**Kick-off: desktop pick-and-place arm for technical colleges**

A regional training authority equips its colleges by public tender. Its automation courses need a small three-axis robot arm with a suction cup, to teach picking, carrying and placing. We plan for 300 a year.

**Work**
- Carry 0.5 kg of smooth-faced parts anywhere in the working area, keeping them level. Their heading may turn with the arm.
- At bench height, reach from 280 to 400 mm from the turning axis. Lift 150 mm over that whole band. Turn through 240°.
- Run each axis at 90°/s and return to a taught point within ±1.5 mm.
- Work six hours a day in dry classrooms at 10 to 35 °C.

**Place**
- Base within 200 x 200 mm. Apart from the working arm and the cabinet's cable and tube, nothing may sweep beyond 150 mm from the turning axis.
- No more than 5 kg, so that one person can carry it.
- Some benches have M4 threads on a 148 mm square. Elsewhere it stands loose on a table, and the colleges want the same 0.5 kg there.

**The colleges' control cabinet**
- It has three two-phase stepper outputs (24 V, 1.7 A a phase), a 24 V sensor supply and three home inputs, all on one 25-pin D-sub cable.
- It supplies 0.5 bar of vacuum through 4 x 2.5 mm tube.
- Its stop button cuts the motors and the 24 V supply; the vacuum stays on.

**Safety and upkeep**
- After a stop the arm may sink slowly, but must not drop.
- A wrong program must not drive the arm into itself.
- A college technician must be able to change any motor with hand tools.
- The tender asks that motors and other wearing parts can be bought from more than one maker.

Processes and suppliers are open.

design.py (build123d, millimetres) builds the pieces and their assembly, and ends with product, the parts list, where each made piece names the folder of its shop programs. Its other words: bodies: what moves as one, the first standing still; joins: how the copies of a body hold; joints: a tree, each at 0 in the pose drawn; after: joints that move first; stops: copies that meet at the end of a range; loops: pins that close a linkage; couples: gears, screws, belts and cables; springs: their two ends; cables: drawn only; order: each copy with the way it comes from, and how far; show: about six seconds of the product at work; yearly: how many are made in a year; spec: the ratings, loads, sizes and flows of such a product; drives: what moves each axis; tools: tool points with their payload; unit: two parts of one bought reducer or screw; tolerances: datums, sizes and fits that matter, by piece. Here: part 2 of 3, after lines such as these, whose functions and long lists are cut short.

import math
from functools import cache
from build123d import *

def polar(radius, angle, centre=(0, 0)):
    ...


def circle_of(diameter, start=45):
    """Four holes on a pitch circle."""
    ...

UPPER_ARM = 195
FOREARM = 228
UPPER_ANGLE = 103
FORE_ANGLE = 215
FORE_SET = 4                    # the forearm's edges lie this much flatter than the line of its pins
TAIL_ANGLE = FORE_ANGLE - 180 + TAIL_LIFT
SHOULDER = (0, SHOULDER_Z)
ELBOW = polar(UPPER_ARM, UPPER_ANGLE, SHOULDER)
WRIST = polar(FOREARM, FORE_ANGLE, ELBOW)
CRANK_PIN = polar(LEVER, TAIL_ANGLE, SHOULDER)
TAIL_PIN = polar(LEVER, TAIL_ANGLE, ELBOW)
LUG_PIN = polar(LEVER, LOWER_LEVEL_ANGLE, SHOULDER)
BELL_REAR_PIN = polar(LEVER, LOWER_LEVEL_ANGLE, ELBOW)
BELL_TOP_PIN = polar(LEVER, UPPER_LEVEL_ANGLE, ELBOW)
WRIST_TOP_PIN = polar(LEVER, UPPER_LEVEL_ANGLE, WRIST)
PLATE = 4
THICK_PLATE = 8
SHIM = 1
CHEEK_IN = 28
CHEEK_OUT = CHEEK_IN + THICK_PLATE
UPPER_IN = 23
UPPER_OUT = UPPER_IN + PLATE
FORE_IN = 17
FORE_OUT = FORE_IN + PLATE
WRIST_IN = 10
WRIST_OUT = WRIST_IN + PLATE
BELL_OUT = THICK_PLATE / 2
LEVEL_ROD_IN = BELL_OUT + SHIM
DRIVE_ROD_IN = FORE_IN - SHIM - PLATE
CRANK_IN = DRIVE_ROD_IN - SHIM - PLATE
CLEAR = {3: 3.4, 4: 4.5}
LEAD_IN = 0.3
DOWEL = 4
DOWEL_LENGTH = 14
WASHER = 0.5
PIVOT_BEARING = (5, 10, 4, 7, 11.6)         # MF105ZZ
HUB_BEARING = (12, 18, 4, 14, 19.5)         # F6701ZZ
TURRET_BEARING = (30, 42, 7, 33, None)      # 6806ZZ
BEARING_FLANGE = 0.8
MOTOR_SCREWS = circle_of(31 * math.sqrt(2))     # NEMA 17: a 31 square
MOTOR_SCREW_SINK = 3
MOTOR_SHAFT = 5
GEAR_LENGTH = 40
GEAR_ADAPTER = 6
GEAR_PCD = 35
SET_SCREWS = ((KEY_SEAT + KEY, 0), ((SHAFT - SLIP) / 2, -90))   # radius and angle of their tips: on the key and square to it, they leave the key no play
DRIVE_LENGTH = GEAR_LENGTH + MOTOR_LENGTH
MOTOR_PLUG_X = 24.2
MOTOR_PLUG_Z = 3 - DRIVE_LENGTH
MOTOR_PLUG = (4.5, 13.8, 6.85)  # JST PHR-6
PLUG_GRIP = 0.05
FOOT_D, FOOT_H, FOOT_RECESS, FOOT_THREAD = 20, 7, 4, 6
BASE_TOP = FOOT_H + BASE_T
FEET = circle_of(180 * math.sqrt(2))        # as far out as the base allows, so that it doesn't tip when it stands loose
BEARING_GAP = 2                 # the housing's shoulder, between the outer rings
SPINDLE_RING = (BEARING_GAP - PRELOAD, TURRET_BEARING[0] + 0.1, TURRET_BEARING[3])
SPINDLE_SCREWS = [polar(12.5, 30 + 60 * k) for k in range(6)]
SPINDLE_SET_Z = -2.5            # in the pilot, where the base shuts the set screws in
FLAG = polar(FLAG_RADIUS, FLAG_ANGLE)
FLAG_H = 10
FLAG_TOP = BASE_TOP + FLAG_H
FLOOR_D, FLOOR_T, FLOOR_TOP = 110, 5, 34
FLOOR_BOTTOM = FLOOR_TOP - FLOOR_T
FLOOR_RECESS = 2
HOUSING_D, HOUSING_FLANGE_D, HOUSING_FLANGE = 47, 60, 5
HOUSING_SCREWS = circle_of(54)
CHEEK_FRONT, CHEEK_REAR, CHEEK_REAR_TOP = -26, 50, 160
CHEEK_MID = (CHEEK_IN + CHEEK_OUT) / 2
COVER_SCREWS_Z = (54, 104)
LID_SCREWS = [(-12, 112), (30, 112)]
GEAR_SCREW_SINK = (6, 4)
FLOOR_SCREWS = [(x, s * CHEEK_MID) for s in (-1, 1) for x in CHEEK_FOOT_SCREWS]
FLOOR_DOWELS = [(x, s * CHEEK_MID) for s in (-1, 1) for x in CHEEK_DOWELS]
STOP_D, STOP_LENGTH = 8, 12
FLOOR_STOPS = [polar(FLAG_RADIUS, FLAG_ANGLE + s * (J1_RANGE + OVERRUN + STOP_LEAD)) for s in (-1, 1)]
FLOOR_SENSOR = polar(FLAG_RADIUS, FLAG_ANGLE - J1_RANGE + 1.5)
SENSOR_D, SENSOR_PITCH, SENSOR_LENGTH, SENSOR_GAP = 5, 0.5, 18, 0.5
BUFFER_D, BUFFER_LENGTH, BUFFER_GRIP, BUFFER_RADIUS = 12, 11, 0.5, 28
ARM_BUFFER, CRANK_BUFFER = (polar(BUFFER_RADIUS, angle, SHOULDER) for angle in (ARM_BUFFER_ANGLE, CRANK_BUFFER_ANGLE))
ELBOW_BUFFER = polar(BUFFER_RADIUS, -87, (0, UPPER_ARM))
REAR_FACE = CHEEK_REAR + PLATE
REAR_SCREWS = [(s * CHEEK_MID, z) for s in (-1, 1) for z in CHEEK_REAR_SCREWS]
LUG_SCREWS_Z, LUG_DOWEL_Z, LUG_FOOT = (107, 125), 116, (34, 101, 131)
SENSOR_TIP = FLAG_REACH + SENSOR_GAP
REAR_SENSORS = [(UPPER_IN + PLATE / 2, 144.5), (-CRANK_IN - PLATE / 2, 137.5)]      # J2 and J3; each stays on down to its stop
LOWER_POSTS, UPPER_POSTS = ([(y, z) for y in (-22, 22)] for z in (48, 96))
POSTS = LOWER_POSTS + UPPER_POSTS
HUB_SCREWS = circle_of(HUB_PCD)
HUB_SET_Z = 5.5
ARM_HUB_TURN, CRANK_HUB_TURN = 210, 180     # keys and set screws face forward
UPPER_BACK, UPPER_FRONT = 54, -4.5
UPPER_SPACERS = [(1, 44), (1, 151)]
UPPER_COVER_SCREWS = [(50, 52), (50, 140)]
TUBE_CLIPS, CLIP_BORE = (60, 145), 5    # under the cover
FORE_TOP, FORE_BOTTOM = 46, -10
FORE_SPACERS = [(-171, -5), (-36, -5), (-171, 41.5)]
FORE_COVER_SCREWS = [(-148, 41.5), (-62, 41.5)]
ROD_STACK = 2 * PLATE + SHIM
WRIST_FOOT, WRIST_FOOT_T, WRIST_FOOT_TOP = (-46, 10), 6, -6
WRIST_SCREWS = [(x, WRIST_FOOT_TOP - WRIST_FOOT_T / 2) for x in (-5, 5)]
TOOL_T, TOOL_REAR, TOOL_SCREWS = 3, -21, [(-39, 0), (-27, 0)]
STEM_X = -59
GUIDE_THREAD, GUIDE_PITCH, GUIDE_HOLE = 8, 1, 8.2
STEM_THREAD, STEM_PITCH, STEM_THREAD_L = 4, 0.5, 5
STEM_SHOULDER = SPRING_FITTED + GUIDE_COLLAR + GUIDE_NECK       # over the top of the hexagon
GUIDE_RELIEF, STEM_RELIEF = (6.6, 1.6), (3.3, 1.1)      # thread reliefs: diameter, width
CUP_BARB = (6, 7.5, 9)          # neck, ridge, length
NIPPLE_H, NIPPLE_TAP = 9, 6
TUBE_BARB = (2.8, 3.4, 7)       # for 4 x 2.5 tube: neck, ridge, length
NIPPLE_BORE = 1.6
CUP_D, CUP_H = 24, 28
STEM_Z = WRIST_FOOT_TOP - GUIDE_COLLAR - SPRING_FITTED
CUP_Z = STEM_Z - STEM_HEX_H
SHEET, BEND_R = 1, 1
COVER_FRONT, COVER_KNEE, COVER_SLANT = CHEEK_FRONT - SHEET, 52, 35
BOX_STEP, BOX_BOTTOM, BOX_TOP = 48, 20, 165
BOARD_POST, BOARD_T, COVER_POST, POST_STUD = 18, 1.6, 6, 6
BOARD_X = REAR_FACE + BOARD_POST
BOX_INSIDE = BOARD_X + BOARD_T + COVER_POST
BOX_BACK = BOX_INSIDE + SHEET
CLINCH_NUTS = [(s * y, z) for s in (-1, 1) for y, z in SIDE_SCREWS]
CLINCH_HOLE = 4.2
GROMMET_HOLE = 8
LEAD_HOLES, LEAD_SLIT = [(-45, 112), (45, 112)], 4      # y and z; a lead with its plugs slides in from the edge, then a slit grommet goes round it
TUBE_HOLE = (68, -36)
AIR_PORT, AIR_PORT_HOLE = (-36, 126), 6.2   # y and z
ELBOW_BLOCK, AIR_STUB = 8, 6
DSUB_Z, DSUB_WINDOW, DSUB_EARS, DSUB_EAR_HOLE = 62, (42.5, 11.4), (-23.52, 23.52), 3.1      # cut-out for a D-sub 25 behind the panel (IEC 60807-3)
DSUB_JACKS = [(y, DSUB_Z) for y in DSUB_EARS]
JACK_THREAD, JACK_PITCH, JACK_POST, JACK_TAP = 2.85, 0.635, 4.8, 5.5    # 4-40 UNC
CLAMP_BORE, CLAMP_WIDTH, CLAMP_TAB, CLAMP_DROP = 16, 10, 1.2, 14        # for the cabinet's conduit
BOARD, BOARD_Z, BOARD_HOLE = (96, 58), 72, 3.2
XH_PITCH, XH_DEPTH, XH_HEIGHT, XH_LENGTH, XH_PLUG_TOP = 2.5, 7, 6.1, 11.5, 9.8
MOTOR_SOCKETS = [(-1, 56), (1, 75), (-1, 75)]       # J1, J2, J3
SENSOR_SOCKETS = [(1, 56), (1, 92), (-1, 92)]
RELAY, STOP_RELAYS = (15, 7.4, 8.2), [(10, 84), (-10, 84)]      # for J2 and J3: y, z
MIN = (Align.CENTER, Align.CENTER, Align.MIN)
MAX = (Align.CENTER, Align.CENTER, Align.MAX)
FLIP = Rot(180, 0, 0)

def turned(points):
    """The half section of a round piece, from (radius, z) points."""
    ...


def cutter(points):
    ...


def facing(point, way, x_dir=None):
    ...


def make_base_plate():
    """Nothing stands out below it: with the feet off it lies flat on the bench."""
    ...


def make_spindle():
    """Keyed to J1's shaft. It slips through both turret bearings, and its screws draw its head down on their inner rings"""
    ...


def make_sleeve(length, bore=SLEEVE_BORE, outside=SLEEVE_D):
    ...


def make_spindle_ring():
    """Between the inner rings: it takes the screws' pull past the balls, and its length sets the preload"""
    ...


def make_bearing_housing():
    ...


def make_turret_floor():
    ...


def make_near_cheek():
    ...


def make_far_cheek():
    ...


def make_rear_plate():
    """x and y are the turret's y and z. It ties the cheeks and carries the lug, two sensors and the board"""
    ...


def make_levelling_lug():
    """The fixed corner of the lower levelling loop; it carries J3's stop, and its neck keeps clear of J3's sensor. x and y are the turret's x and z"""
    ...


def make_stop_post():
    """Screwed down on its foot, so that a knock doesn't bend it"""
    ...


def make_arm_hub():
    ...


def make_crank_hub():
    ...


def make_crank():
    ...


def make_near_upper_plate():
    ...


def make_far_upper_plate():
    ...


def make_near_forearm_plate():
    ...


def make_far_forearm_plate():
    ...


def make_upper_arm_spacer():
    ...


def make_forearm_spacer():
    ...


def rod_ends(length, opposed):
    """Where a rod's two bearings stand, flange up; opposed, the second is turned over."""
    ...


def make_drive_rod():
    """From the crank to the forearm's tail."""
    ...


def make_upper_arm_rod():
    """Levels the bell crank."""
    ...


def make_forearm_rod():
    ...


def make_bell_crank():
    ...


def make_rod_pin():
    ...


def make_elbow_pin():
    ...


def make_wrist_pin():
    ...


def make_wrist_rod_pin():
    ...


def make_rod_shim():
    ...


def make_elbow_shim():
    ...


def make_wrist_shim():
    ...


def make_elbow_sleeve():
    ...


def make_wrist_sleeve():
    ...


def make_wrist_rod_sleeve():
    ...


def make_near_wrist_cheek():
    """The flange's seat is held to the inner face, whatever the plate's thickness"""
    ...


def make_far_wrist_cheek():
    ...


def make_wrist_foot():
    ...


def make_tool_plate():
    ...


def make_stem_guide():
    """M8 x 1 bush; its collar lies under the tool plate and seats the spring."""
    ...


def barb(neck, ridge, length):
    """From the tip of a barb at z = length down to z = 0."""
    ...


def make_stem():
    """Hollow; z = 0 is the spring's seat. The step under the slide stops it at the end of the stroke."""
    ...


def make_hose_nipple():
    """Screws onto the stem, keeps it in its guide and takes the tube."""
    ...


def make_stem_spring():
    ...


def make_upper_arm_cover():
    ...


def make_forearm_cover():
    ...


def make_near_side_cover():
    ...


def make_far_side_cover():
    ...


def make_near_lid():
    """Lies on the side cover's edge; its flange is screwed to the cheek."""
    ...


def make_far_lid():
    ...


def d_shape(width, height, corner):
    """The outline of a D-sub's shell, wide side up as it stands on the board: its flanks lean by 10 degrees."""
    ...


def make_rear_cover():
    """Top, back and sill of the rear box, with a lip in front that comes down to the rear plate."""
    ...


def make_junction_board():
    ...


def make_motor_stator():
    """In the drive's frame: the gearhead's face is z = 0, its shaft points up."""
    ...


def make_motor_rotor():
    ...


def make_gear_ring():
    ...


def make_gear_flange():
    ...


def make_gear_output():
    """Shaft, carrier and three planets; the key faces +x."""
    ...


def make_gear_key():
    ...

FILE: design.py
def make_gear_sun():
    with BuildPart() as sun:
        with Locations((0, 0, 3 - GEAR_LENGTH)):
            Cylinder(4.5, 11, align=MIN)
            Cylinder(2, 20, align=MIN)
        with BuildSketch(Plane.XY.offset(3 - GEAR_LENGTH)):
            Circle(MOTOR_SHAFT / 2)
            with Locations((MOTOR_SHAFT / 2 + 0.5, 0)):
                Rectangle(2, MOTOR_SHAFT, mode=Mode.SUBTRACT)
        extrude(amount=9, mode=Mode.SUBTRACT)
    return sun.part


def make_inner_ring(bearing):
    """With its raceway."""
    bore, _, width, inner, _ = bearing
    r, mid = inner / 2, width / 2
    return cutter([(bore / 2, 0), (r, 0), (r, mid - 0.7), (r - 0.35, mid - 0.35), (r - 0.35, mid + 0.35), (r, mid + 0.7), (r, width), (bore / 2, width)])


def make_outer_ring(bearing):
    """With its balls and shields; a flange is on top."""
    _, outside, width, inner, flange = bearing
    r, a, b, mid = outside / 2, inner / 2 + 0.06, (inner + outside) / 4 + 0.2, width / 2
    rim = [(r, width - BEARING_FLANGE), (flange / 2, width - BEARING_FLANGE), (flange / 2, width)] if flange else [(r, width - 0.15), (r - 0.15, width)]
    return cutter([(a, 0.3), (b, 0.3), (b, 0), (r - 0.15, 0), (r, 0.15), *rim, (b, width), (b, width - 0.3), (a, width - 0.3),
                   (a, mid + 0.7), (a - 0.35, mid + 0.35), (a - 0.35, mid - 0.35), (a, mid - 0.7)])


def make_foot():
    with BuildPart() as foot:
        Cone(FOOT_D / 2 - 1, FOOT_D / 2, FOOT_H, align=MIN)
        with Locations(FLIP):
            CounterBoreHole(FOOT_THREAD / 2 + 0.1, FOOT_THREAD, FOOT_RECESS)
    return foot.part


def make_suction_cup():
    """Silicone bellows of two and a half folds; z = 0 is the top of its neck."""
    r, neck, waist = CUP_D / 2, 7.5, 8.2
    folds = [(neck, -9), (r + 0.4, -13), (waist, -16.5), (r + 0.4, -20), (waist, -23.5)]
    inside = [(x - 1.5, z) for x, z in folds[:0:-1]]
    seat = [(x, -z) for x, z in barb(*CUP_BARB)]
    with BuildPart() as cup:
        with BuildSketch(Plane.XZ) as section:
            Polygon((neck, 0), *folds, (r, 1 - CUP_H), (r, -CUP_H), (r - 1, -CUP_H), *inside, (neck - 1.5, -10), (seat[0][0], -10), *seat, align=None)
            fillet([v for v in section.vertices() if v.X > r + 0.1], 1.6)
        revolve(axis=Axis.Z)
    return cup.part


def make_home_sensor():
    """M5 x 0.5 barrel; the sensing face is z = 0."""
    with BuildPart() as sensor:
        Cylinder(SENSOR_D / 2, SENSOR_LENGTH, align=MIN)
        chamfer(sensor.edges().filter_by(GeomType.CIRCLE), LEAD_IN)
    return sensor.part


@cache
def make_motor_plug(grip=PLUG_GRIP):
    with BuildPart() as plug:
        Box(MOTOR_PLUG[0], MOTOR_PLUG[1] + grip, MOTOR_PLUG[2], align=MIN)
        with Locations((MOTOR_PLUG[0] / 2, 0, 0)):      # key
            Box(0.8, 6, MOTOR_PLUG[2], align=MIN)
    return plug.part


@cache
def make_xh_plug(poles, grip=PLUG_GRIP):
    with BuildPart() as plug:
        with Locations((0, 0, 2)):
            Box(XH_PITCH * poles + 0.7 + grip, 4.1, XH_PLUG_TOP - 2, align=MIN)
        with Locations(*[(s * XH_PITCH * (poles - 1) / 2, -2.3, 2) for s in (-1, 1)]):      # keys
            Box(1, 0.9, XH_PLUG_TOP - 2, align=MIN)
        with Locations((0, 0, XH_PLUG_TOP)):            # grip
            Box(XH_PITCH * poles + 2.3, 4.1, 0.8, align=MAX)
    return plug.part


def make_xh_socket(poles):
    """Side entry: it lies on the board with its +y face, on two rails that run back past its pins."""
    width = XH_PITCH * poles + 2.4
    with BuildPart() as socket:
        Box(width, XH_HEIGHT, XH_DEPTH, align=MIN)
        with Locations(*[(s * (width - 1) / 2, XH_HEIGHT / 4, 0) for s in (-1, 1)]):
            Box(1, XH_HEIGHT / 2, XH_LENGTH - XH_DEPTH, align=MAX)
        add(make_xh_plug(poles, grip=0), mode=Mode.SUBTRACT)
    return socket.part


@cache
def make_stop_relay():
    """Stands on the board; at rest its two contacts short a motor's two windings."""
    with BuildPart() as relay:
        Box(*RELAY, align=MIN)
    return relay.part


def make_arm_connector():
    """D-sub 25 (IEC 60807-3), upright on the board; the jack posts clamp its flange to the rear cover."""
    with BuildPart() as plug:
        Box(41, 10.5, COVER_POST - 1, align=MIN)
        with Locations(*[(x, 0) for x in DSUB_EARS]):       # threaded spacers with board locks
            Cylinder(2.5, COVER_POST - 1, align=MIN)
            Cylinder(BOARD_HOLE / 2 - 0.05, 3, align=MAX)
        with BuildSketch(Plane.XY.offset(COVER_POST - 1)):
            RectangleRounded(53, 12.5, 1)
        extrude(amount=1)
        with Locations(*[(x, 0, COVER_POST) for x in DSUB_EARS]):
            Cylinder(JACK_THREAD / 2, JACK_TAP, align=MAX, mode=Mode.SUBTRACT)
        with BuildSketch(Plane.XY.offset(COVER_POST)):
            add(d_shape(39.9, 9.2, 2.5))
            offset(amount=-0.5, mode=Mode.SUBTRACT)
        extrude(amount=5.9)
        with BuildSketch(Plane.XY.offset(COVER_POST)):
            for y, count in ((1.42, 13), (-1.42, 12)):
                with Locations((0, y)):
                    with GridLocations(2.77, 0, count, 1):
                        Circle(0.5)
        extrude(amount=5)
    return plug.part


def make_cable_clamp():
    """Lined P-clip, its tab on z = 0; the conduit runs through it along x."""
    outside = CLAMP_BORE / 2 + 1.5
    with BuildPart() as clamp:
        with BuildSketch(Plane.YZ):
            with Locations((-CLAMP_DROP, 0)):
                Rectangle(CLAMP_DROP + CLAMP_WIDTH / 2, CLAMP_TAB, align=Align.MIN)
            with Locations((-CLAMP_DROP, outside)):
                Circle(outside)
                Circle(CLAMP_BORE / 2, mode=Mode.SUBTRACT)
        extrude(amount=CLAMP_WIDTH / 2, both=True)
        Hole(CLEAR[3] / 2)
    return clamp.part


def make_post(length, d=3, across=5):
    """Hexagon standoff, stud below z = 0."""
    with BuildPart() as post:
        with BuildSketch():
            RegularPolygon(across / 2, 6, major_radius=False)
        extrude(amount=length)
        Cylinder(d / 2, POST_STUD, align=MAX)
        with Locations((0, 0, length)):
            Cylinder(d / 2, min(7, length - 1), align=MAX, mode=Mode.SUBTRACT)
    return post.part


def make_grommet():
    """For a hole of 8 in 1 mm sheet, which lies below z = 0."""
    r, lip = GROMMET_HOLE / 2, GROMMET_HOLE / 2 + 0.8
    return cutter([(2.3, 1.5), (5, 1.5), (5.5, 1), (5.5, 0), (r, 0), (r, -SHEET), (lip, -SHEET), (r - 0.3, -SHEET - 2), (2.3, -SHEET - 2)])


def make_slit_grommet():
    """It opens to go round a finished lead."""
    with BuildPart() as grommet:
        add(make_grommet())
        Box(0.3, GROMMET_HOLE, GROMMET_HOLE, align=(Align.CENTER, Align.MIN, Align.CENTER), mode=Mode.SUBTRACT)
    return grommet.part


def make_stop_sleeve():
    return make_sleeve(BUFFER_LENGTH, STOP_D - BUFFER_GRIP, BUFFER_D)


def make_tube_clip():
    """Sticks on with its base at z = 0; the tube slides in it along x."""
    with BuildPart() as clip:
        Box(10, 10, SHEET, align=MIN)
        with BuildSketch(Plane.YZ):
            with Locations((0, SHEET + CLIP_BORE / 2)):
                Circle(CLIP_BORE / 2 + 0.8)
                Circle(CLIP_BORE / 2, mode=Mode.SUBTRACT)
                Rectangle(3, CLIP_BORE, align=(Align.CENTER, Align.MIN), mode=Mode.SUBTRACT)
        extrude(amount=2, both=True)
    return clip.part


def make_air_port():
    """Bulkhead elbow with two barbs: the M6 stub points up through the wall, the inner barb along +x."""
    with BuildPart() as port:
        Box(ELBOW_BLOCK + 2, ELBOW_BLOCK + 2, ELBOW_BLOCK, align=MAX)
        Cylinder(6 / 2, AIR_STUB, align=MIN)
        with Locations((0, 0, AIR_STUB), facing((ELBOW_BLOCK / 2 + 1, 0, -ELBOW_BLOCK / 2), (1, 0, 0))):
            add(cutter([(0, TUBE_BARB[2]), *barb(*TUBE_BARB), (0, 0)]))
        with Locations((0, 0, -ELBOW_BLOCK / 2 - 1.5), facing((-1.5, 0, -ELBOW_BLOCK / 2), (1, 0, 0))):
            Cylinder(NIPPLE_BORE / 2, 30, align=MIN, mode=Mode.SUBTRACT)
    return port.part


# ---------------------------------------------------------------- fasteners
def screw(d, length, head, key, key_depth):
    """head: its (radius, z) points from the shank up to the top."""
    with BuildPart() as body:
        revolve(turned([(0, -length), (0.38 * d, -length), (d / 2, 0.12 * d - length), *head, (0, head[-1][1])]), Axis.Z)
        with BuildSketch(Plane.XY.offset(head[-1][1])):
            if key:
                RegularPolygon(key / 2, 6, major_radius=False)
            else:
                Rectangle(d, 0.7)
                Rectangle(0.7, d)
        extrude(amount=-key_depth, mode=Mode.SUBTRACT)
    return body.part


@cache
def cap_screw(d, length):
    r, key = {3: (2.75, 2.5), 4: (3.5, 3)}[d]
    return screw(d, length, [(d / 2, 0), (r, 0), (r, 0.9 * d), (0.9 * r, d)], key, 0.55 * d)


@cache
def button_screw(d, length):
    r, h = 0.95 * d, 0.55 * d
    return screw(d, length, [(d / 2, 0), (r, 0), (r, 0.15 * h), (0.9 * r, 0.4 * h), (0.7 * r, 0.75 * h), (0.45 * r, h)], {3: 2, 6: 4}[d], 0.6 * h)


@cache
def pan_screw(length):
    return screw(3, length, [(1.5, 0), (2.8, 0), (2.8, 1.1), (2.4, 1.9), (1.6, 2.4)], None, 1.5)


@cache
def sunk_screw(d, length):
    return screw(d, length, [(d / 2, -0.62 * d), (1.12 * d, 0)], {3: 2, 4: 2.5}[d], 0.4 * d)


@cache
def set_screw(length):
    return screw(4, length, [(2, 0)], 2, min(2.5, length / 2))


def nut(d, across, height):
    with BuildPart() as body:
        with BuildSketch():
            RegularPolygon(across / 2, 6, major_radius=False)
        extrude(amount=height)
        revolve(turned([(d / 2, 0), (across / 2, 0), (0.6 * across, 0.06 * across), (0.6 * across, height - 0.06 * across), (across / 2, height), (d / 2, height)]), Axis.Z, mode=Mode.INTERSECT)
    return body.part


@cache
def dowel(length):
    with BuildPart() as body:
        Cylinder(DOWEL / 2, length, align=MIN)
        chamfer(body.edges().filter_by(GeomType.CIRCLE), 0.4)
    return body.part


def clinch_nut():
    return cutter([(1.5, -0.9), (CLINCH_HOLE / 2, -0.9), (CLINCH_HOLE / 2, 0), (3.15, 0), (3.15, 1.5), (1.5, 1.5)])


# ---------------------------------------------------------------- places
def side(point, angle=0):
    """A frame in the arm's middle plane: x at that angle, z toward the near side."""
    x, z = polar(1, angle)
    return facing((point[0], 0, point[1]), (0, -1, 0), (x, 0, z))


def up(z):
    return Pos(0, 0, z)


def both_faces(frame, points, half):
    """Screw heads on the far, then on the near face of a link."""
    return [frame * Pos(x, y, -half) * FLIP for x, y in points] + [frame * Pos(x, y, half) for x, y in points]


def rearward(x, points):
    return [facing((x, y, z), (1, 0, 0), (0, 1, 0)) for y, z in points]


def set_screws(frame, z, length):
    return [frame * facing((*polar(tip + length, angle), z), (*polar(1, angle), 0)) for tip, angle in SET_SCREWS]


TURRET = side((0, 0))
UPPER = side(SHOULDER, UPPER_ANGLE - 90)
FORE = side(ELBOW, FORE_ANGLE - 180 - FORE_SET)
CRANK = side(SHOULDER, TAIL_ANGLE)
BELL = side(ELBOW)
HAND = side(WRIST)
TOOL = Pos(WRIST[0], 0, WRIST[1])
STEM = TOOL * Pos(STEM_X, 0)
ARM_HUB = UPPER * Rot(0, 0, ARM_HUB_TURN) * up(-UPPER_IN)
CRANK_HUB = CRANK * Rot(0, 0, CRANK_HUB_TURN) * up(CRANK_IN + PLATE)
DRIVES = [up(FLOOR_TOP) * FLIP, side(SHOULDER, -45) * up(-CHEEK_OUT), side(SHOULDER, -45) * up(CHEEK_OUT) * FLIP]       # J1, J2, J3
OUTPUTS = [DRIVES[0], ARM_HUB * up(UPPER_IN - CHEEK_OUT), CRANK_HUB * up(CHEEK_OUT - CRANK_IN - PLATE) * FLIP]
HUB_SETS = set_screws(ARM_HUB, HUB_SET_Z, 8) + set_screws(CRANK_HUB, HUB_SET_Z, 8)
SPINDLE_SETS = set_screws(up(BASE_TOP), SPINDLE_SET_Z, 3)
DRIVE_ROD = side(CRANK_PIN, UPPER_ANGLE) * up(DRIVE_ROD_IN)
LOWER_ROD = side(LUG_PIN, UPPER_ANGLE) * up(-LEVEL_ROD_IN) * FLIP
UPPER_ROD = side(BELL_TOP_PIN, FORE_ANGLE) * up(-LEVEL_ROD_IN) * FLIP
# Under each pin's head, with its stack: crank, forearm's tail, lug, bell crank (rear, top); elbow, wrist, wrist's top
ROD_PINS = [side(CRANK_PIN) * up(CRANK_IN) * FLIP, side(TAIL_PIN) * up(FORE_OUT), side(LUG_PIN), side(BELL_REAR_PIN), side(BELL_TOP_PIN)]
LONG_PINS = [(BELL * up(-UPPER_OUT) * FLIP, 2 * UPPER_OUT), (HAND * up(-FORE_OUT) * FLIP, 2 * FORE_OUT), (side(WRIST_TOP_PIN) * up(-WRIST_OUT) * FLIP, 2 * WRIST_OUT)]
PIN_ENDS = [head * up(-stack) * FLIP for head, stack in [(p, ROD_STACK) for p in ROD_PINS] + LONG_PINS]
# Pivot bearings: drive rod, lower rod, upper rod, forearm, bell crank, wrist; two each
PIVOTS = [*(frame * end for frame, length, opposed in ((DRIVE_ROD, UPPER_ARM, True), (LOWER_ROD, UPPER_ARM, False), (UPPER_ROD, FOREARM, True)) for end in rod_ends(length, opposed)),
          *(p for frame, inner in ((FORE, FORE_IN), (BELL, 0), (HAND, WRIST_IN)) for p in both_faces(frame, [(0, 0)], inner))]
INNER_RINGS, OUTER_RINGS = ([up(BASE_TOP), up(BASE_TOP + TURRET_BEARING[2] + gap)] for gap in (SPINDLE_RING[0], BEARING_GAP))
BUFFERS = [TURRET * Pos(*ARM_BUFFER, -CHEEK_IN), TURRET * Pos(*CRANK_BUFFER, BELL_OUT), UPPER * Pos(*ELBOW_BUFFER, -UPPER_IN)]     # J2, J3, elbow
STOP_POSTS = [Pos(*p, FLOOR_BOTTOM) * FLIP for p in FLOOR_STOPS] + BUFFERS
SENSORS = [Pos(*FLOOR_SENSOR, FLAG_TOP + SENSOR_GAP), *rearward(SENSOR_TIP, REAR_SENSORS)]
BOARD_AT = facing((BOARD_X + BOARD_T, 0, BOARD_Z), (-1, 0, 0), (0, -1, 0))
MOTOR_PORTS, SENSOR_PORTS = ([facing((BOARD_X - XH_HEIGHT / 2, s * (BOARD[0] / 2 - XH_DEPTH), z), (0, s, 0), (0, 0, s)) for s, z in places] for places in (MOTOR_SOCKETS, SENSOR_SOCKETS))
MOTOR_PLUGS = [drive * Pos(MOTOR_PLUG_X, 0, MOTOR_PLUG_Z) for drive in DRIVES]
AIR_PORT_AT = facing((BOX_INSIDE, *AIR_PORT), (1, 0, 0), (0, 0, 1))

if __name__ == "__main__":
    foot, stator, rotor, gear_ring, gear_flange, gear_output, gear_sun = (make() for make in (make_foot, make_motor_stator, make_motor_rotor, make_gear_ring, make_gear_flange, make_gear_output, make_gear_sun))
    turret_inner, turret_outer, pivot_inner, pivot_outer = (make(b) for b in (TURRET_BEARING, PIVOT_BEARING) for make in (make_inner_ring, make_outer_ring))
    rod_pin, rod_shim, elbow_shim, wrist_shim, elbow_sleeve = (make() for make in (make_rod_pin, make_rod_shim, make_elbow_shim, make_wrist_shim, make_elbow_sleeve))
    upper_spacer, fore_spacer, sensor, grommet = make_upper_arm_spacer(), make_forearm_spacer(), make_home_sensor(), make_slit_grommet()
    washer, sensor_nut, clinch, stop_post, tube_clip = make_sleeve(WASHER, 3.2, 7), nut(SENSOR_D, 8, 2.5), clinch_nut(), make_stop_post(), make_tube_clip()
    board_post, cover_post, motor_socket, sensor_socket = make_post(BOARD_POST), make_post(COVER_POST), make_xh_socket(4), make_xh_socket(3)
    stop_sleeve, jack_post, cable_clamp = make_stop_sleeve(), make_post(JACK_POST, JACK_THREAD, 4.75), make_cable_clamp()
    assembly = Compound(children=[
        up(FOOT_H) * make_base_plate(),  # Base plate-1
        *[Pos(*p) * foot for p in FEET],  # Foot
        *[Pos(*p, FOOT_RECESS) * FLIP * button_screw(FOOT_THREAD, 8) for p in FEET],  # Foot screw
        Pos(*FLAG, BASE_TOP) * make_post(FLAG_H, 4, 7),  # Flag post-1
        up(BASE_TOP) * make_spindle(),  # Spindle-1
        up(BASE_TOP + TURRET_BEARING[2]) * make_spindle_ring(),  # Spindle ring-1
        *[Pos(*p, FOOT_H) * FLIP * sunk_screw(3, 12) for p in SPINDLE_SCREWS],  # Spindle screw
        *[p * set_screw(3) for p in SPINDLE_SETS],  # Spindle set screw
        *[p * turret_inner for p in INNER_RINGS],  # Turret bearing inner ring
        *[p * turret_outer for p in OUTER_RINGS],  # Turret bearing outer ring
        up(BASE_TOP + SHIM) * make_bearing_housing(),  # Bearing housing-1
        *[Pos(*p, FLOOR_BOTTOM - HOUSING_FLANGE) * FLIP * cap_screw(3, 10) for p in HOUSING_SCREWS],  # Housing screw
        up(FLOOR_BOTTOM) * make_turret_floor(),  # Turret floor-1
        *[Pos(*p, FLOOR_BOTTOM) * dowel(DOWEL_LENGTH) for p in FLOOR_DOWELS],  # Cheek dowel
        *[p * stop_post for p in STOP_POSTS],  # Stop post
        *[p * stop_sleeve for p in BUFFERS],  # Stop sleeve
        *[Pos(*p, FLOOR_TOP) * sunk_screw(4, 12) for p in FLOOR_STOPS],  # Turret stop screw
        *[Pos(*p, FLOOR_BOTTOM) * FLIP * sunk_screw(4, 12) for p in FLOOR_SCREWS],  # Floor screw
        TURRET * up(-CHEEK_IN) * make_far_cheek(),  # Far cheek-1
        TURRET * up(CHEEK_IN) * make_near_cheek(),  # Near cheek-1
        *[p * stator for p in DRIVES],  # Motor stator
        *[p * rotor for p in DRIVES],  # Motor rotor
        *[p * gear_ring for p in DRIVES],  # Gearhead ring
        *[p * gear_flange for p in DRIVES],  # Gearhead flange
        *[p * gear_sun for p in DRIVES],  # Gearhead sun
        *[p * gear_output for p in OUTPUTS],  # Gearhead output
        *[p * make_gear_key() for p in OUTPUTS],  # Gearhead key
        *[p * Pos(*q, MOTOR_SCREW_SINK - DRIVE_LENGTH) * FLIP * cap_screw(3, 40) for p in DRIVES for q in MOTOR_SCREWS],  # Motor screw
        *[DRIVES[0] * Pos(*q, FLOOR_T - FLOOR_RECESS) * sunk_screw(3, 10) for q in circle_of(GEAR_PCD)],  # Floor gearhead screw
        *[p * Pos(*q, THICK_PLATE - GEAR_SCREW_SINK[1]) * cap_screw(3, 10) for p in DRIVES[1:] for q in circle_of(GEAR_PCD)],  # Cheek gearhead screw
        rearward(CHEEK_REAR, [(0, 0)])[0] * make_rear_plate(),  # Rear plate-1
        *[p * cap_screw(3, 10) for p in rearward(REAR_FACE, REAR_SCREWS)],  # Rear plate screw
        *[p * up(-THICK_PLATE) * FLIP * cap_screw(4, 16) for p in BUFFERS[:2]],  # Arm stop screw
        BUFFERS[2] * up(-PLATE) * FLIP * sunk_screw(4, 12),  # Elbow stop screw-1
        TURRET * up(-BELL_OUT) * make_levelling_lug(),  # Levelling lug-1
        rearward(REAR_FACE - DOWEL_LENGTH, [(0, LUG_DOWEL_Z)])[0] * dowel(DOWEL_LENGTH),  # Lug dowel-1
        *[p * cap_screw(4, 12) for p in rearward(REAR_FACE, [(0, z) for z in LUG_SCREWS_Z])],  # Lug screw
        ARM_HUB * make_arm_hub(),  # Arm hub-1
        CRANK_HUB * make_crank_hub(),  # Crank hub-1
        *[p * Pos(*q, -PLATE) * FLIP * sunk_screw(3, 12) for p in (ARM_HUB, CRANK_HUB) for q in HUB_SCREWS],  # Hub screw
        *[p * set_screw(8) for p in HUB_SETS],  # Hub set screw
        CRANK * up(CRANK_IN) * make_crank(),  # Crank-1
        UPPER * up(UPPER_OUT) * FLIP * make_inner_ring(HUB_BEARING),  # Hub bearing inner ring-1
        UPPER * up(UPPER_OUT) * FLIP * make_outer_ring(HUB_BEARING),  # Hub bearing outer ring-1
        UPPER * up(-UPPER_IN) * make_far_upper_plate(),  # Far upper plate-1
        UPPER * up(UPPER_IN) * make_near_upper_plate(),  # Near upper plate-1
        *[UPPER * Pos(*p, -UPPER_IN) * upper_spacer for p in UPPER_SPACERS],  # Upper arm spacer
        FORE * up(-FORE_IN) * make_far_forearm_plate(),  # Far forearm plate-1
        FORE * up(FORE_IN) * make_near_forearm_plate(),  # Near forearm plate-1
        *[FORE * Pos(*p, -FORE_IN) * fore_spacer for p in FORE_SPACERS],  # Forearm spacer
        *[p * sunk_screw(3, 10) for p in both_faces(UPPER, UPPER_SPACERS, UPPER_OUT) + both_faces(FORE, FORE_SPACERS, FORE_OUT)],  # Spacer screw
        DRIVE_ROD * make_drive_rod(),  # Drive rod-1
        LOWER_ROD * make_upper_arm_rod(),  # Upper arm rod-1
        UPPER_ROD * make_forearm_rod(),  # Forearm rod-1
        BELL * up(-BELL_OUT) * make_bell_crank(),  # Bell crank-1
        *[p * pivot_inner for p in PIVOTS],  # Pivot bearing inner ring
        *[p * pivot_outer for p in PIVOTS],  # Pivot bearing outer ring
        *[p * rod_pin for p in ROD_PINS],  # Rod pin
        LONG_PINS[0][0] * make_elbow_pin(),  # Elbow pin-1
        LONG_PINS[1][0] * make_wrist_pin(),  # Wrist pin-1
        LONG_PINS[2][0] * make_wrist_rod_pin(),  # Wrist rod pin-1
        *[p * up(-PLATE - SHIM) * rod_shim for p in ROD_PINS + [LONG_PINS[2][0]]],  # Rod shim
        *[p * elbow_shim for p in both_faces(BELL, [(0, 0)], FORE_OUT)],  # Elbow shim
        *[p * elbow_sleeve for p in both_faces(BELL, [(0, 0)], BELL_OUT)],  # Elbow sleeve
        *[p * wrist_shim for p in both_faces(HAND, [(0, 0)], WRIST_OUT)],  # Wrist shim
        HAND * up(-WRIST_IN) * make_wrist_sleeve(),  # Wrist sleeve-1
        side(WRIST_TOP_PIN) * up(-LEVEL_ROD_IN) * make_wrist_rod_sleeve(),  # Wrist rod sleeve-1
        *[p * washer for p in PIN_ENDS],  # Pin washer
        *[p * up(WASHER) * button_screw(3, 6) for p in PIN_ENDS],  # Pin screw
        HAND * up(-WRIST_IN) * make_far_wrist_cheek(),  # Far wrist cheek-1
        HAND * up(WRIST_IN) * make_near_wrist_cheek(),  # Near wrist cheek-1
        TOOL * up(WRIST_FOOT_TOP - WRIST_FOOT_T) * make_wrist_foot(),  # Wrist foot-1
        *[p * sunk_screw(3, 10) for p in both_faces(HAND, WRIST_SCREWS, WRIST_OUT)],  # Wrist screw
        TOOL * up(WRIST_FOOT_TOP) * make_tool_plate(),  # Tool plate-1
        *[TOOL * Pos(*p, WRIST_FOOT_TOP + TOOL_T) * washer for p in TOOL_SCREWS],  # Tool washer
        *[TOOL * Pos(*p, WRIST_FOOT_TOP + TOOL_T + WASHER) * cap_screw(3, 8) for p in TOOL_SCREWS],  # Tool screw
        STEM * up(WRIST_FOOT_TOP) * make_stem_guide(),  # Stem guide-1
        STEM * up(WRIST_FOOT_TOP + TOOL_T) * nut(GUIDE_THREAD, 13, 4),  # Guide nut-1
        STEM * up(STEM_Z) * make_stem(),  # Stem-1
        STEM * up(STEM_Z) * make_stem_spring(),  # Stem spring-1
        STEM * up(STEM_Z + STEM_SHOULDER) * make_hose_nipple(),  # Hose nipple-1
        STEM * up(CUP_Z) * make_suction_cup(),  # Suction cup-1
        UPPER * facing((UPPER_BACK, 0, 0), (1, 0, 0), (0, 1, 0)) * make_upper_arm_cover(),  # Upper arm cover-1
        *[UPPER * facing((UPPER_BACK + BEND_R, y, 0), (-1, 0, 0), (0, 1, 0)) * tube_clip for y in TUBE_CLIPS],  # Tube clip
        FORE * facing((0, FORE_TOP, 0), (0, 1, 0), (1, 0, 0)) * make_forearm_cover(),  # Forearm cover-1
        *[p * pan_screw(5) for p in both_faces(UPPER, UPPER_COVER_SCREWS, UPPER_OUT + SHEET) + both_faces(FORE, FORE_COVER_SCREWS, FORE_OUT + SHEET)],  # Arm cover screw
        *[p * sensor for p in SENSORS],  # Home sensor
        *[p * sensor_nut for p in (Pos(*FLOOR_SENSOR, FLOOR_TOP), *rearward(REAR_FACE, REAR_SENSORS))],  # Sensor nut
        *[p * board_post for p in rearward(REAR_FACE, POSTS)],  # Board post
        BOARD_AT * make_junction_board(),  # Junction board-1
        *[p * motor_socket for p in MOTOR_PORTS],  # Motor socket
        *[p * sensor_socket for p in SENSOR_PORTS],  # Sensor socket
        *[facing((BOARD_X, y, z), (-1, 0, 0), (0, 1, 0)) * make_stop_relay() for y, z in STOP_RELAYS],  # Stop relay
        rearward(BOARD_X + BOARD_T, [(0, DSUB_Z)])[0] * make_arm_connector(),  # Arm connector-1
        *[p * make_xh_plug(4) for p in MOTOR_PORTS],  # Motor lead plug
        *[p * make_xh_plug(3) for p in SENSOR_PORTS],  # Sensor lead plug
        *[p * make_motor_plug() for p in MOTOR_PLUGS],  # Motor plug
        *[p * cover_post for p in rearward(BOARD_X + BOARD_T, POSTS)],  # Cover post
        Location() * make_rear_cover(),  # Rear cover-1
        *[p * FLIP * clinch for p in rearward(BOX_INSIDE, CLINCH_NUTS)],  # Clinch nut
        *[p * jack_post for p in rearward(BOX_BACK, DSUB_JACKS)],  # Jack post
        *[p * cable_clamp for p in rearward(BOX_BACK, LOWER_POSTS)],  # Cable clamp
        *[p * pan_screw(6) for p in rearward(BOX_BACK + CLAMP_TAB, LOWER_POSTS)],  # Cable clamp screw
        *[p * grommet for p in rearward(BOX_BACK, LEAD_HOLES)],  # Grommet
        Pos(*TUBE_HOLE, BOX_TOP) * make_grommet(),  # Tube grommet-1
        AIR_PORT_AT * make_air_port(),  # Air port-1
        AIR_PORT_AT * up(SHEET) * nut(6, 10, 3),  # Air port nut-1
        *[p * pan_screw(5) for p in rearward(BOX_BACK, UPPER_POSTS) + rearward(BOX_BACK + SHEET, CLINCH_NUTS)],  # Rear cover screw
        Location() * make_far_lid(),  # Far lid-1
        Location() * make_near_lid(),  # Near lid-1
        *[p * pan_screw(8) for p in both_faces(TURRET, LID_SCREWS, CHEEK_OUT + SHEET)],  # Lid screw
        Location() * make_far_side_cover(),  # Far side cover-1
        Location() * make_near_side_cover(),  # Near side cover-1

        *[facing((COVER_FRONT, s * CHEEK_MID, z), (-1, 0, 0)) * pan_screw(8) for s in (1, -1) for z in COVER_SCREWS_Z],  # Side cover screw
    ])


# ---------------------------------------------------------------- product
def copies(name, *numbers):
    return [f"{name}-{k}" for k in numbers]


def first(name, count):
    return copies(name, *range(1, count + 1))


def one(*names):
    return [f"{name}-1" for name in names]


def made(names, material, finish, **more):
    return {name: {"folder": name.lower().replace(" ", "_"), "material": material, "finish": finish, **more} for name in names}


def standard(size, *names):
    return {name: {"bought": size, "finish": BRIGHT} for name in names}


def unit(name, finish, material, grams, threads=()):
    return {"bought": name, "finish": finish, "material": material, "grams": grams, **({"threads": list(threads)} if threads else {})}


def thread(male, d, pitch, z0, z1, point=(0, 0)):
    return {"male": male, "d": d, "pitch": pitch, "from": [*point, z0], "to": [*point, z1]}


def spot(frame, x=0, y=0, z=0):
    return list((frame * Pos(x, y, z)).position)


def way(frame, x=0, y=0, z=0):
    return list((frame * Pos(x, y, z)).position - frame.position)


def put(names, side_from, travel=30):
    return {"put": [names] if isinstance(names, str) else names, "from": list(side_from), "travel": travel}


def hinge(name, on, moves, point, limits=None):
    return {"name": name, "type": "hinge", "on": on, "moves": moves, "at": [point[0], 0, point[1]], "axis": NEAR, **({"range": limits} if limits else {})}


def pivot(*numbers):
    return copies("Pivot bearing outer ring", *numbers) + copies("Pivot bearing inner ring", *numbers)


def pin_end(k):
    return [f"Pin washer-{k}", f"Pin screw-{k}"]


def close_pin(k, side_from):
    return [put(name, side_from, 15) for name in pin_end(k)]


def hook_on(group, from_x):
    """Brought in between the plates, then moved toward the near side until pin and bearing have met."""
    return {"put": [group], "path": [[0, PLATE + 0.5, 0], [from_x, 0, 0]]}


def buffer_steps(k, screw_name):
    return [put(f"Stop post-{k + 2}", NEAR), put(screw_name, FAR), put(f"Stop sleeve-{k}", NEAR, 15)]


def drive_steps(k):
    axis = way(DRIVES[k - 1], z=-1)
    return {"group": f"drive {k}", "steps": [
        {"put": [f"Gearhead {part}-{k}" for part in ("ring", "flange", "sun", "output", "key")]},
        put([f"Motor stator-{k}", f"Motor rotor-{k}"], axis), put(copies("Motor screw", *range(4 * k - 3, 4 * k + 1)), axis, 45),
        put(f"Motor plug-{k}", way(DRIVES[k - 1], z=1), 10)]}


NEAR, FAR, UP, DOWN, REAR, FRONT = [0, -1, 0], [0, 1, 0], [0, 0, 1], [0, 0, -1], [1, 0, 0], [-1, 0, 0]
MOTOR = "stepper motor NEMA 17, 42 x 40, 1.8 deg, 0.45 N m, 1.7 A"
GEARHEAD = "planetary gearbox 42 mm, 10:1, 5 N m, shaft 8 with key"
BLACK, WHITE, BRIGHT = "black paint", "white paint", "stainless steel"

PIECES = {
    **made(["Base plate", "Bearing housing", "Turret floor", "Far cheek", "Near cheek", "Rear plate", "Levelling lug", "Crank", "Far upper plate", "Near upper plate",
            "Far forearm plate", "Near forearm plate", "Drive rod", "Upper arm rod", "Forearm rod", "Bell crank", "Far wrist cheek", "Near wrist cheek", "Wrist foot", "Tool plate"],
           "aluminium 6061-T6", "black anodised"),
    **made(["Spindle", "Spindle ring", "Stop post"], "steel C45", "blackened steel"),
    **made(["Arm hub", "Crank hub", "Upper arm spacer", "Forearm spacer", "Rod pin", "Elbow pin", "Wrist pin", "Wrist rod pin",
            "Rod shim", "Elbow shim", "Wrist shim", "Elbow sleeve", "Wrist sleeve", "Wrist rod sleeve"], "stainless steel 303", BRIGHT),
    **made(["Stem guide"], "brass C360", "nickel"),
    **made(["Stem"], "brass C360", "nickel", threads=[thread(True, STEM_THREAD, STEM_PITCH, STEM_SHOULDER + STEM_RELIEF[1], STEM_SHOULDER + STEM_THREAD_L)]),
    **made(["Hose nipple"], "brass C360", "nickel", threads=[thread(False, STEM_THREAD, STEM_PITCH, 0, NIPPLE_TAP)]),
    **made(["Stem spring"], "stainless steel 304", BRIGHT),
    **made(["Upper arm cover", "Forearm cover", "Far side cover", "Near side cover", "Rear cover"], "aluminium 5052-H32", WHITE),
    **made(["Far lid", "Near lid"], "aluminium 5052-H32", BLACK),
    **made(["Junction board"], "FR4", "green plastic"),
    "Motor stator": unit(MOTOR, BLACK, "steel", 220),
    "Motor rotor": unit(MOTOR, "steel", "steel", 60),
    "Gearhead ring": unit(GEARHEAD, BLACK, "steel", 150, [thread(False, 3, 0.5, -GEAR_LENGTH, GEAR_ADAPTER - 1 - GEAR_LENGTH, p) for p in MOTOR_SCREWS]),
    "Gearhead flange": unit(GEARHEAD, "aluminium", "aluminium", 50, [thread(False, 3, 0.5, 0, -8, p) for p in circle_of(GEAR_PCD)]),
    "Gearhead sun": unit(GEARHEAD, "steel", "steel", 5),
    "Gearhead output": unit(GEARHEAD, "steel", "steel", 85),
    "Gearhead key": unit(GEARHEAD, "steel", "steel", 0.5),
    **{f"{name} bearing {ring} ring": unit(size, "steel", "steel", grams) for name, size, weights in (
        ("Turret", "ball bearing 6806ZZ 30x42x7", (9, 17)), ("Hub", "flanged ball bearing F6701ZZ 12x18x4", (1.2, 2.2)),
        ("Pivot", "flanged ball bearing MF105ZZ 5x10x4", (0.5, 0.9))) for ring, grams in zip(("inner", "outer"), weights)},
    "Foot": unit("rubber foot 20 x 7 with steel washer", "black rubber", "rubber", 3),
    "Suction cup": unit("bellows suction cup 24 mm, 2.5 folds", "white silicone", "silicone", 4),
    "Home sensor": unit("inductive proximity sensor M5 x 18, 1.5 mm on steel and aluminium alike, NPN, 24 V 10 mA", BRIGHT, "stainless steel", 4, [thread(True, SENSOR_D, SENSOR_PITCH, 0, SENSOR_LENGTH)]),
    **{name: unit(f"hexagon standoff M3 x {length}, male-female", "brass", "brass", grams, [thread(True, 3, 0.5, 0, -POST_STUD), thread(False, 3, 0.5, length, max(length - 7, 1))])
       for name, length, grams in (("Board post", BOARD_POST, 3), ("Cover post", COVER_POST, 1.2))},
    "Flag post": unit("steel hexagon standoff M4 x 10, male-female", "blackened steel", "steel", 3, [thread(True, 4, 0.7, 0, -POST_STUD)]),
    "Motor socket": unit("board socket JST S4B-XH-A, side entry, 3 A", "white plastic", "PA6", 0.5),
    "Sensor socket": unit("board socket JST S3B-XH-A, side entry, 3 A", "white plastic", "PA6", 0.4),
    "Stop relay": unit("signal relay 15 x 7.4 x 8.2, 24 V coil, two changeover contacts, 2 A", "black plastic", "PA6", 2),
    "Motor lead plug": unit("keyed plug JST XHP-4, 3 A", "white plastic", "PA6", 0.5),
    "Sensor lead plug": unit("keyed plug JST XHP-3, 3 A", "white plastic", "PA6", 0.4),
    "Motor plug": unit("keyed plug JST PHR-6, 2 A", "white plastic", "PA6", 0.5),
    "Arm connector": unit("D-sub 25 connector, pins, upright, 5 A", "steel", "steel", 10, [thread(False, JACK_THREAD, JACK_PITCH, COVER_POST, COVER_POST - JACK_TAP, (x, 0)) for x in DSUB_EARS]),
    "Jack post": unit("D-sub jack post 4-40 UNC", "nickel", "brass", 1, [thread(True, JACK_THREAD, JACK_PITCH, 0, -POST_STUD)]),
    "Cable clamp": unit("steel P-clip 16 mm, rubber lined", BLACK, "steel", 4),
    "Grommet": unit("slit rubber grommet 8 x 4.6 for 1 mm sheet", "black rubber", "rubber", 0.3),
    "Tube grommet": unit("silicone grommet 8 x 4.6 for 1 mm sheet", "white silicone", "silicone", 0.3),
    "Stop sleeve": unit("rubber sleeve 12 x 7.5 x 11, 80 Shore A", "black rubber", "rubber", 0.9),
    "Tube clip": unit("self-adhesive cable clip, 5 mm, base 10 x 10", "black plastic", "PA6", 0.3),
    "Air port": unit("bulkhead elbow M6 with barbs for 4 mm tube", "nickel", "brass", 8, [thread(True, 6, 1, 0, AIR_STUB)]),
    **standard("ISO7380 M6x8", "Foot screw"), **standard("ISO7380 M3x6", "Pin screw"),
    **standard("ISO4762 M4x12", "Lug screw"), **standard("ISO4762 M4x16", "Arm stop screw"), **standard("ISO4762 M3x8", "Tool screw"),
    **standard("ISO4762 M3x10", "Housing screw", "Cheek gearhead screw", "Rear plate screw"),
    **standard("ISO10642 M4x12", "Floor screw", "Turret stop screw", "Elbow stop screw"), **standard("ISO10642 M3x12", "Hub screw", "Spindle screw"),
    **standard("ISO10642 M3x10", "Floor gearhead screw", "Spacer screw", "Wrist screw"),
    **standard("ISO4762 M3x40", "Motor screw"), **standard("ISO7045 M3x5", "Arm cover screw", "Rear cover screw"), **standard("ISO7045 M3x8", "Lid screw", "Side cover screw"),
    **standard("ISO7045 M3x6", "Cable clamp screw"), **standard("ISO4026 M4x3", "Spindle set screw"), **standard("ISO4026 M4x8", "Hub set screw"),
    **standard("ISO4035 M5x0.5", "Sensor nut"), **standard("ISO4035 M8x1", "Guide nut"), **standard("ISO4035 M6", "Air port nut"),
    **standard("ISO2338 4x14", "Cheek dowel", "Lug dowel"),
    **standard("ISO7089 M3", "Pin washer", "Tool washer"), **standard("CLINCH M3", "Clinch nut"),
}

BODIES = {
    "base": [*one("Base plate", "Flag post", "Spindle", "Spindle ring", "Gearhead output", "Gearhead key"), *first("Spindle set screw", 2),
             *first("Foot", 4), *first("Foot screw", 4), *first("Spindle screw", 6), *first("Turret bearing inner ring", 2)],
    "turret": [*one("Bearing housing", "Turret floor", "Far cheek", "Near cheek", "Rear plate", "Levelling lug", "Lug dowel", "Junction board", "Arm connector", "Rear cover",
                    "Air port", "Air port nut", "Tube grommet", "Far lid", "Near lid", "Far side cover", "Near side cover"),
               *(c for name, count in {
                   "Turret bearing outer ring": 2, "Housing screw": 4, "Cheek dowel": 4, "Stop post": 4, "Stop sleeve": 2, "Turret stop screw": 2, "Floor screw": 4, "Motor stator": 3, "Gearhead ring": 3,
                   "Gearhead flange": 3, "Motor screw": 12, "Floor gearhead screw": 4, "Cheek gearhead screw": 8, "Rear plate screw": 6, "Arm stop screw": 2, "Lug screw": 2,
                   "Home sensor": 3, "Sensor nut": 3, "Board post": 4, "Cover post": 4, "Motor socket": 3, "Sensor socket": 3, "Stop relay": 2, "Motor lead plug": 3, "Sensor lead plug": 3,
                   "Motor plug": 3, "Clinch nut": 4, "Grommet": 2, "Jack post": 2, "Cable clamp": 2, "Cable clamp screw": 2,
                   "Rear cover screw": 6, "Lid screw": 4, "Side cover screw": 4}.items() for c in first(name, count)),
               "Rod pin-3", "Rod shim-3", "Pivot bearing inner ring-3", *pin_end(3)],
    "upper arm": [*one("Arm hub", "Far upper plate", "Near upper plate", "Hub bearing outer ring", "Elbow pin", "Upper arm cover", "Elbow stop screw"),
                  "Gearhead output-2", "Gearhead key-2", "Stop post-5", "Stop sleeve-3",
                  *first("Hub screw", 4), *first("Hub set screw", 2), *first("Upper arm spacer", 2), *first("Spacer screw", 4), *first("Arm cover screw", 4),
                  *first("Tube clip", 2), *first("Elbow shim", 2), *first("Elbow sleeve", 2), *copies("Pivot bearing inner ring", 7, 8, 9, 10), *pin_end(6)],
    "crank": [*one("Crank", "Crank hub", "Hub bearing inner ring", "Rod pin", "Rod shim", "Pivot bearing inner ring"), "Gearhead output-3", "Gearhead key-3",
              *copies("Hub screw", 5, 6, 7, 8), *copies("Hub set screw", 3, 4), *pin_end(1)],
    "forearm": [*one("Far forearm plate", "Near forearm plate", "Wrist pin", "Wrist sleeve", "Forearm cover"), *first("Forearm spacer", 3), *first("Wrist shim", 2),
                *copies("Spacer screw", 5, 6, 7, 8, 9, 10), *copies("Arm cover screw", 5, 6, 7, 8), *copies("Pivot bearing outer ring", 7, 8),
                *copies("Pivot bearing inner ring", 2, 11, 12), "Rod pin-2", "Rod shim-2", *pin_end(2), *pin_end(7)],
    "drive rod": ["Drive rod-1", *copies("Pivot bearing outer ring", 1, 2)],
    "lower rod": ["Upper arm rod-1", *copies("Pivot bearing outer ring", 3, 4)],
    "upper rod": ["Forearm rod-1", *copies("Pivot bearing outer ring", 5, 6)],
    "bell crank": ["Bell crank-1", *copies("Pivot bearing outer ring", 9, 10), *(c for name in ("Rod pin", "Rod shim", "Pivot bearing inner ring") for c in copies(name, 4, 5)), *pin_end(4), *pin_end(5)],
    "wrist": [*one("Far wrist cheek", "Near wrist cheek", "Wrist foot", "Wrist rod pin", "Wrist rod sleeve", "Tool plate", "Stem guide", "Guide nut", "Stem spring"),
              *first("Wrist screw", 4), *first("Tool washer", 2), *first("Tool screw", 2), *copies("Pivot bearing outer ring", 11, 12), "Pivot bearing inner ring-6", "Rod shim-6", *pin_end(8)],
    "stem": one("Stem", "Hose nipple", "Suction cup"),
    **{f"rotor {k}": [f"Motor rotor-{k}", f"Gearhead sun-{k}"] for k in (1, 2, 3)},
}

BEARING_SEATS = ["Drive rod-1"] * 2 + ["Upper arm rod-1"] * 2 + ["Forearm rod-1"] * 2 + one("Far forearm plate", "Near forearm plate", "Bell crank", "Bell crank", "Far wrist cheek", "Near wrist cheek")
PINS = first("Rod pin", 5) + one("Elbow pin", "Wrist pin", "Wrist rod pin")
PIN_SEATS = zip(PINS, one("Crank", "Near forearm plate", "Levelling lug", "Bell crank", "Bell crank", "Far upper plate", "Far forearm plate", "Far wrist cheek"))
JOINS = [
    *([ring, seat, "press"] for ring, seat in zip(first("Pivot bearing outer ring", 12), BEARING_SEATS)),
    *([name, seat, "press"] for name, seat in PIN_SEATS),
    *([ring, "Bearing housing-1", "press"] for ring in first("Turret bearing outer ring", 2)),
    *([f"Gearhead sun-{k}", f"Motor rotor-{k}", "press"] for k in (1, 2, 3)),      # fixed on the shaft's flat by the drive's maker
    ["Hub bearing outer ring-1", "Near upper plate-1", "press"],
    *([f"Stop sleeve-{k}", f"Stop post-{k + 2}", "press"] for k in (1, 2, 3)),
    *([name, "Turret floor-1", "press"] for name in first("Cheek dowel", 4)),
    ["Lug dowel-1", "Rear plate-1", "press"],
    *([name, "Rear cover-1", "press"] for name in first("Clinch nut", 4)),
    *([name, "Rear cover-1", "snap"] for name in first("Grommet", 2) + one("Tube grommet")),
    *([name, "Junction board-1", "solder"] for name in first("Motor socket", 3) + first("Sensor socket", 3) + first("Stop relay", 2) + one("Arm connector")),
    *([f"{plug}-{k}", f"{socket}-{k}", "press"] for k in (1, 2, 3)
      for plug, socket in (("Motor lead plug", "Motor socket"), ("Sensor lead plug", "Sensor socket"), ("Motor plug", "Motor stator"))),
    ["Suction cup-1", "Stem-1", "snap"],        # its neck is stretched over the barb, which seals it
    *([name, "Upper arm cover-1", "glue"] for name in first("Tube clip", 2)),
    # Removable thread locker wherever the load turns round; on the nipple it also seals the vacuum
    *([name, host, "glue"] for name, host in zip(first("Pin screw", 8) + first("Hub set screw", 4) + first("Spindle set screw", 2) + one("Hose nipple"),
                                                 PINS + one("Arm hub", "Arm hub", "Crank hub", "Crank hub", "Spindle", "Spindle", "Stem"))),
]

ORDER = [
    *(drive_steps(k) for k in (1, 2, 3)),       # their maker puts these together, and they come ready
    *({"group": f"sensor {k}", "steps": [{"put": [f"Home sensor-{k}"]}, put(f"Sensor nut-{k}", way(place, z=-1), 20)]} for k, place in enumerate(SENSORS, 1)),
    {"group": "drive rod", "steps": [{"put": ["Drive rod-1"]}, put(pivot(1), NEAR, 10), put(pivot(2), FAR, 10)]},
    {"group": "lower rod", "steps": [{"put": ["Upper arm rod-1"]}, put(pivot(3), FAR, 10), put(pivot(4), FAR, 10)]},
    {"group": "upper rod", "steps": [{"put": ["Forearm rod-1"]}, put(pivot(5), FAR, 10), put(pivot(6), NEAR, 10)]},
    {"group": "far forearm", "steps": [
        {"put": ["Far forearm plate-1"]}, put(pivot(7), FAR, 10), put("Wrist pin-1", FAR, 45), put(first("Forearm spacer", 3), NEAR),
        put(copies("Spacer screw", 5, 6, 7), FAR), put("Wrist shim-1", NEAR, 45)]},
    {"group": "far wrist", "steps": [
        {"put": ["Far wrist cheek-1"]}, put(pivot(11), FAR, 10), put("Wrist rod pin-1", FAR), put("Wrist foot-1", NEAR), put(first("Wrist screw", 2), FAR), put("Rod shim-6", NEAR)]},
    {"group": "near wrist", "steps": [{"put": ["Near wrist cheek-1"]}, put(pivot(12), NEAR, 10)]},
    {"group": "lug", "steps": [
        {"put": ["Levelling lug-1"]}, *buffer_steps(2, "Arm stop screw-2"), put("Rod pin-3", NEAR, 15), put("Rod shim-3", FAR, 10), put("@lower rod", FAR, 15), *close_pin(3, FAR)]},
    {"group": "bell crank", "steps": [
        {"put": ["Bell crank-1"]}, put(pivot(9), FAR, 10), put(pivot(10), NEAR, 10), put(copies("Rod pin", 4, 5), NEAR, 15), put(copies("Rod shim", 4, 5), FAR, 10),
        put("@upper rod", FAR, 15), *close_pin(5, FAR)]},
    {"group": "crank", "steps": [
        {"put": ["Crank-1"]}, put("Crank hub-1", NEAR), put(copies("Hub screw", 5, 6, 7, 8), FAR), put("Rod pin-1", FAR, 15), put("Rod shim-1", NEAR, 10)]},
    {"group": "near forearm", "steps": [
        {"put": ["Near forearm plate-1"]}, put(pivot(8), NEAR, 10), put("Rod pin-2", NEAR, 15), put("Rod shim-2", FAR, 10), put("@drive rod", FAR, 15), *close_pin(2, FAR)]},
    {"group": "far upper plate", "steps": [
        {"put": ["Far upper plate-1"]}, put("Arm hub-1", NEAR), put(first("Hub screw", 4), FAR), put(first("Upper arm spacer", 2), NEAR), put(first("Spacer screw", 2), FAR),
        *buffer_steps(3, "Elbow stop screw-1"), put("Elbow pin-1", FAR, 60), put("Elbow shim-1", NEAR, 60)]},
    {"group": "near upper plate", "steps": [{"put": ["Near upper plate-1"]}, put(one("Hub bearing outer ring", "Hub bearing inner ring"), FAR, 10)]},
    {"group": "far shoulder", "steps": [{"put": ["Far cheek-1"]}, *buffer_steps(1, "Arm stop screw-1"), put("@drive 2", FAR, 40), put(first("Cheek gearhead screw", 4), NEAR),
                                        put("Far lid-1", DOWN), put(first("Lid screw", 2), FAR, 15)]},
    {"group": "near shoulder", "steps": [{"put": ["Near cheek-1"]}, put("@drive 3", NEAR, 40), put(copies("Cheek gearhead screw", 5, 6, 7, 8), FAR),
                                         put("Near lid-1", DOWN), put(copies("Lid screw", 3, 4), NEAR, 15)]},
    {"group": "rear plate", "steps": [{"put": ["Rear plate-1"]}, put("Lug dowel-1", REAR)]},
    # Each bearing is pressed by its outer ring; the spindle only slips through
    {"group": "turret bearing", "steps": [
        {"put": ["Bearing housing-1"]}, put(["Turret bearing outer ring-2", "Turret bearing inner ring-2"], UP, 15), put("Spindle-1", UP), put("Spindle ring-1", DOWN, 20),
        put(one("Turret bearing outer ring", "Turret bearing inner ring"), DOWN, 20)]},
    {"group": "base", "steps": [{"put": ["Base plate-1"]}, put(first("Foot", 4), DOWN, 10), put(first("Foot screw", 4), DOWN), put("Flag post-1", UP)]},
    {"group": "board", "steps": [{"put": ["Junction board-1"]}, put(first("Motor socket", 3) + first("Sensor socket", 3) + first("Stop relay", 2), FRONT, 10), put("Arm connector-1", REAR, 10)]},
    {"group": "rear cover", "steps": [
        {"put": ["Rear cover-1"]}, put(first("Clinch nut", 4), FRONT, 5), put("Tube grommet-1", UP, 10), put("Air port-1", FRONT, 14), put("Air port nut-1", REAR)]},
    {"group": "upper cover", "steps": [{"put": ["Upper arm cover-1"]}, put(first("Tube clip", 2), way(UPPER, x=-1), 15)]},
    {"group": "suction tool", "steps": [
        {"put": ["Tool plate-1"]}, put("Stem guide-1", DOWN), put("Guide nut-1", UP), put("Stem spring-1", DOWN), put("Stem-1", DOWN, 40), put("Hose nipple-1", UP), put("Suction cup-1", DOWN)]},
    # The floor stays in the fixture, and the arm grows on the far cheek; nothing that is brought has more than two links, and nothing is pressed on the arm
    {"put": ["Turret floor-1"]}, put(first("Stop post", 2), DOWN), put(first("Turret stop screw", 2), UP), put("@sensor 1", UP),
    put("@drive 1", UP, 40), put(first("Floor gearhead screw", 4), DOWN),
    put(copies("Cheek dowel", 3, 4), DOWN), put("@far shoulder", UP), put(copies("Floor screw", 3, 4), DOWN),
    put("@far upper plate", NEAR, 60), put("@far forearm", NEAR, 60), put("Elbow sleeve-1", NEAR, 60), put("@far wrist", NEAR, 50),
    put("@bell crank", NEAR, 60), put(one("Wrist sleeve", "Wrist rod sleeve"), NEAR, 40), put("@near wrist", NEAR), put(copies("Wrist screw", 3, 4), NEAR),
    *close_pin(8, NEAR), put(["Wrist shim-2", "Elbow sleeve-2"], NEAR), put("@near forearm", NEAR, 40), put(copies("Spacer screw", 8, 9, 10), NEAR), *close_pin(7, NEAR),
    hook_on("@crank", -90), *close_pin(1, NEAR), hook_on("@lug", 90), *close_pin(4, FAR),
    put("Elbow shim-2", NEAR), put("@near upper plate", NEAR), put(copies("Spacer screw", 3, 4), NEAR), *close_pin(6, NEAR),
    # The near cheek slides in over the floor, and its dowels draw it into place; only then are the rear plate and the hubs made fast
    put("@near shoulder", NEAR, 40), put(first("Cheek dowel", 2), DOWN), put(first("Floor screw", 2), DOWN),
    put("@rear plate", REAR), put(first("Rear plate screw", 6) + first("Lug screw", 2), REAR),
    *(put(name, way(place, z=1), 15) for name, place in zip(first("Hub set screw", 4), HUB_SETS)),
    put("@turret bearing", DOWN), put(first("Housing screw", 4), DOWN),
    *(put(name, way(place, z=1), 15) for name, place in zip(first("Spindle set screw", 2), SPINDLE_SETS)),
    put("@base", DOWN), put(first("Spindle screw", 6), DOWN),
    put("@sensor 2", REAR), put("@sensor 3", REAR), put(first("Board post", 4), REAR), put("@board", REAR), put(first("Cover post", 4), REAR),
    put("@rear cover", REAR, 40), put(first("Rear cover screw", 2) + first("Jack post", 2) + first("Cable clamp", 2), REAR), put(first("Cable clamp screw", 2), REAR),
    # The leads are plugged in from the open sides; two slide into the rear cover's slits, and take their grommets last
    *(put(f"{name}-{k}", way(port, z=1), 10) for name, ports in (("Motor lead plug", MOTOR_PORTS), ("Sensor lead plug", SENSOR_PORTS)) for k, port in enumerate(ports, 1)),
    put(first("Grommet", 2), REAR, 10),
    put("Far side cover-1", FAR, 60), put("Near side cover-1", NEAR, 60), put(first("Side cover screw", 4), FRONT, 15), put(copies("Rear cover screw", 3, 4, 5, 6), REAR),
    put("@suction tool", FRONT, 40), put(first("Tool washer", 2), UP, 15), put(first("Tool screw", 2), UP, 15),
    put("@upper cover", way(UPPER, x=1), 15), put("Forearm cover-1", way(FORE, y=1), 15),
    put(copies("Arm cover screw", 1, 2, 5, 6), FAR, 15), put(copies("Arm cover screw", 3, 4, 7, 8), NEAR, 15),
]


def lead(d, finish, *points):
    return {"d": d, "finish": finish, "through": [["turret", list(p), list(w)] for p, w in points]}


def into(port, radius):
    """The last quarter turn of a lead that comes down beside the board, and its plug."""
    x, y, z = spot(port, z=XH_PLUG_TOP)
    return ((x, y + math.copysign(radius, y), z + radius), DOWN), ((x, y, z), way(port, z=-1))


def from_front(port, radius):
    """The same for a lead that comes along the side cover."""
    x, y, z = spot(port, z=XH_PLUG_TOP)
    return ((x - radius, y + math.copysign(radius, y), z), REAR), ((x, y, z), way(port, z=-1))
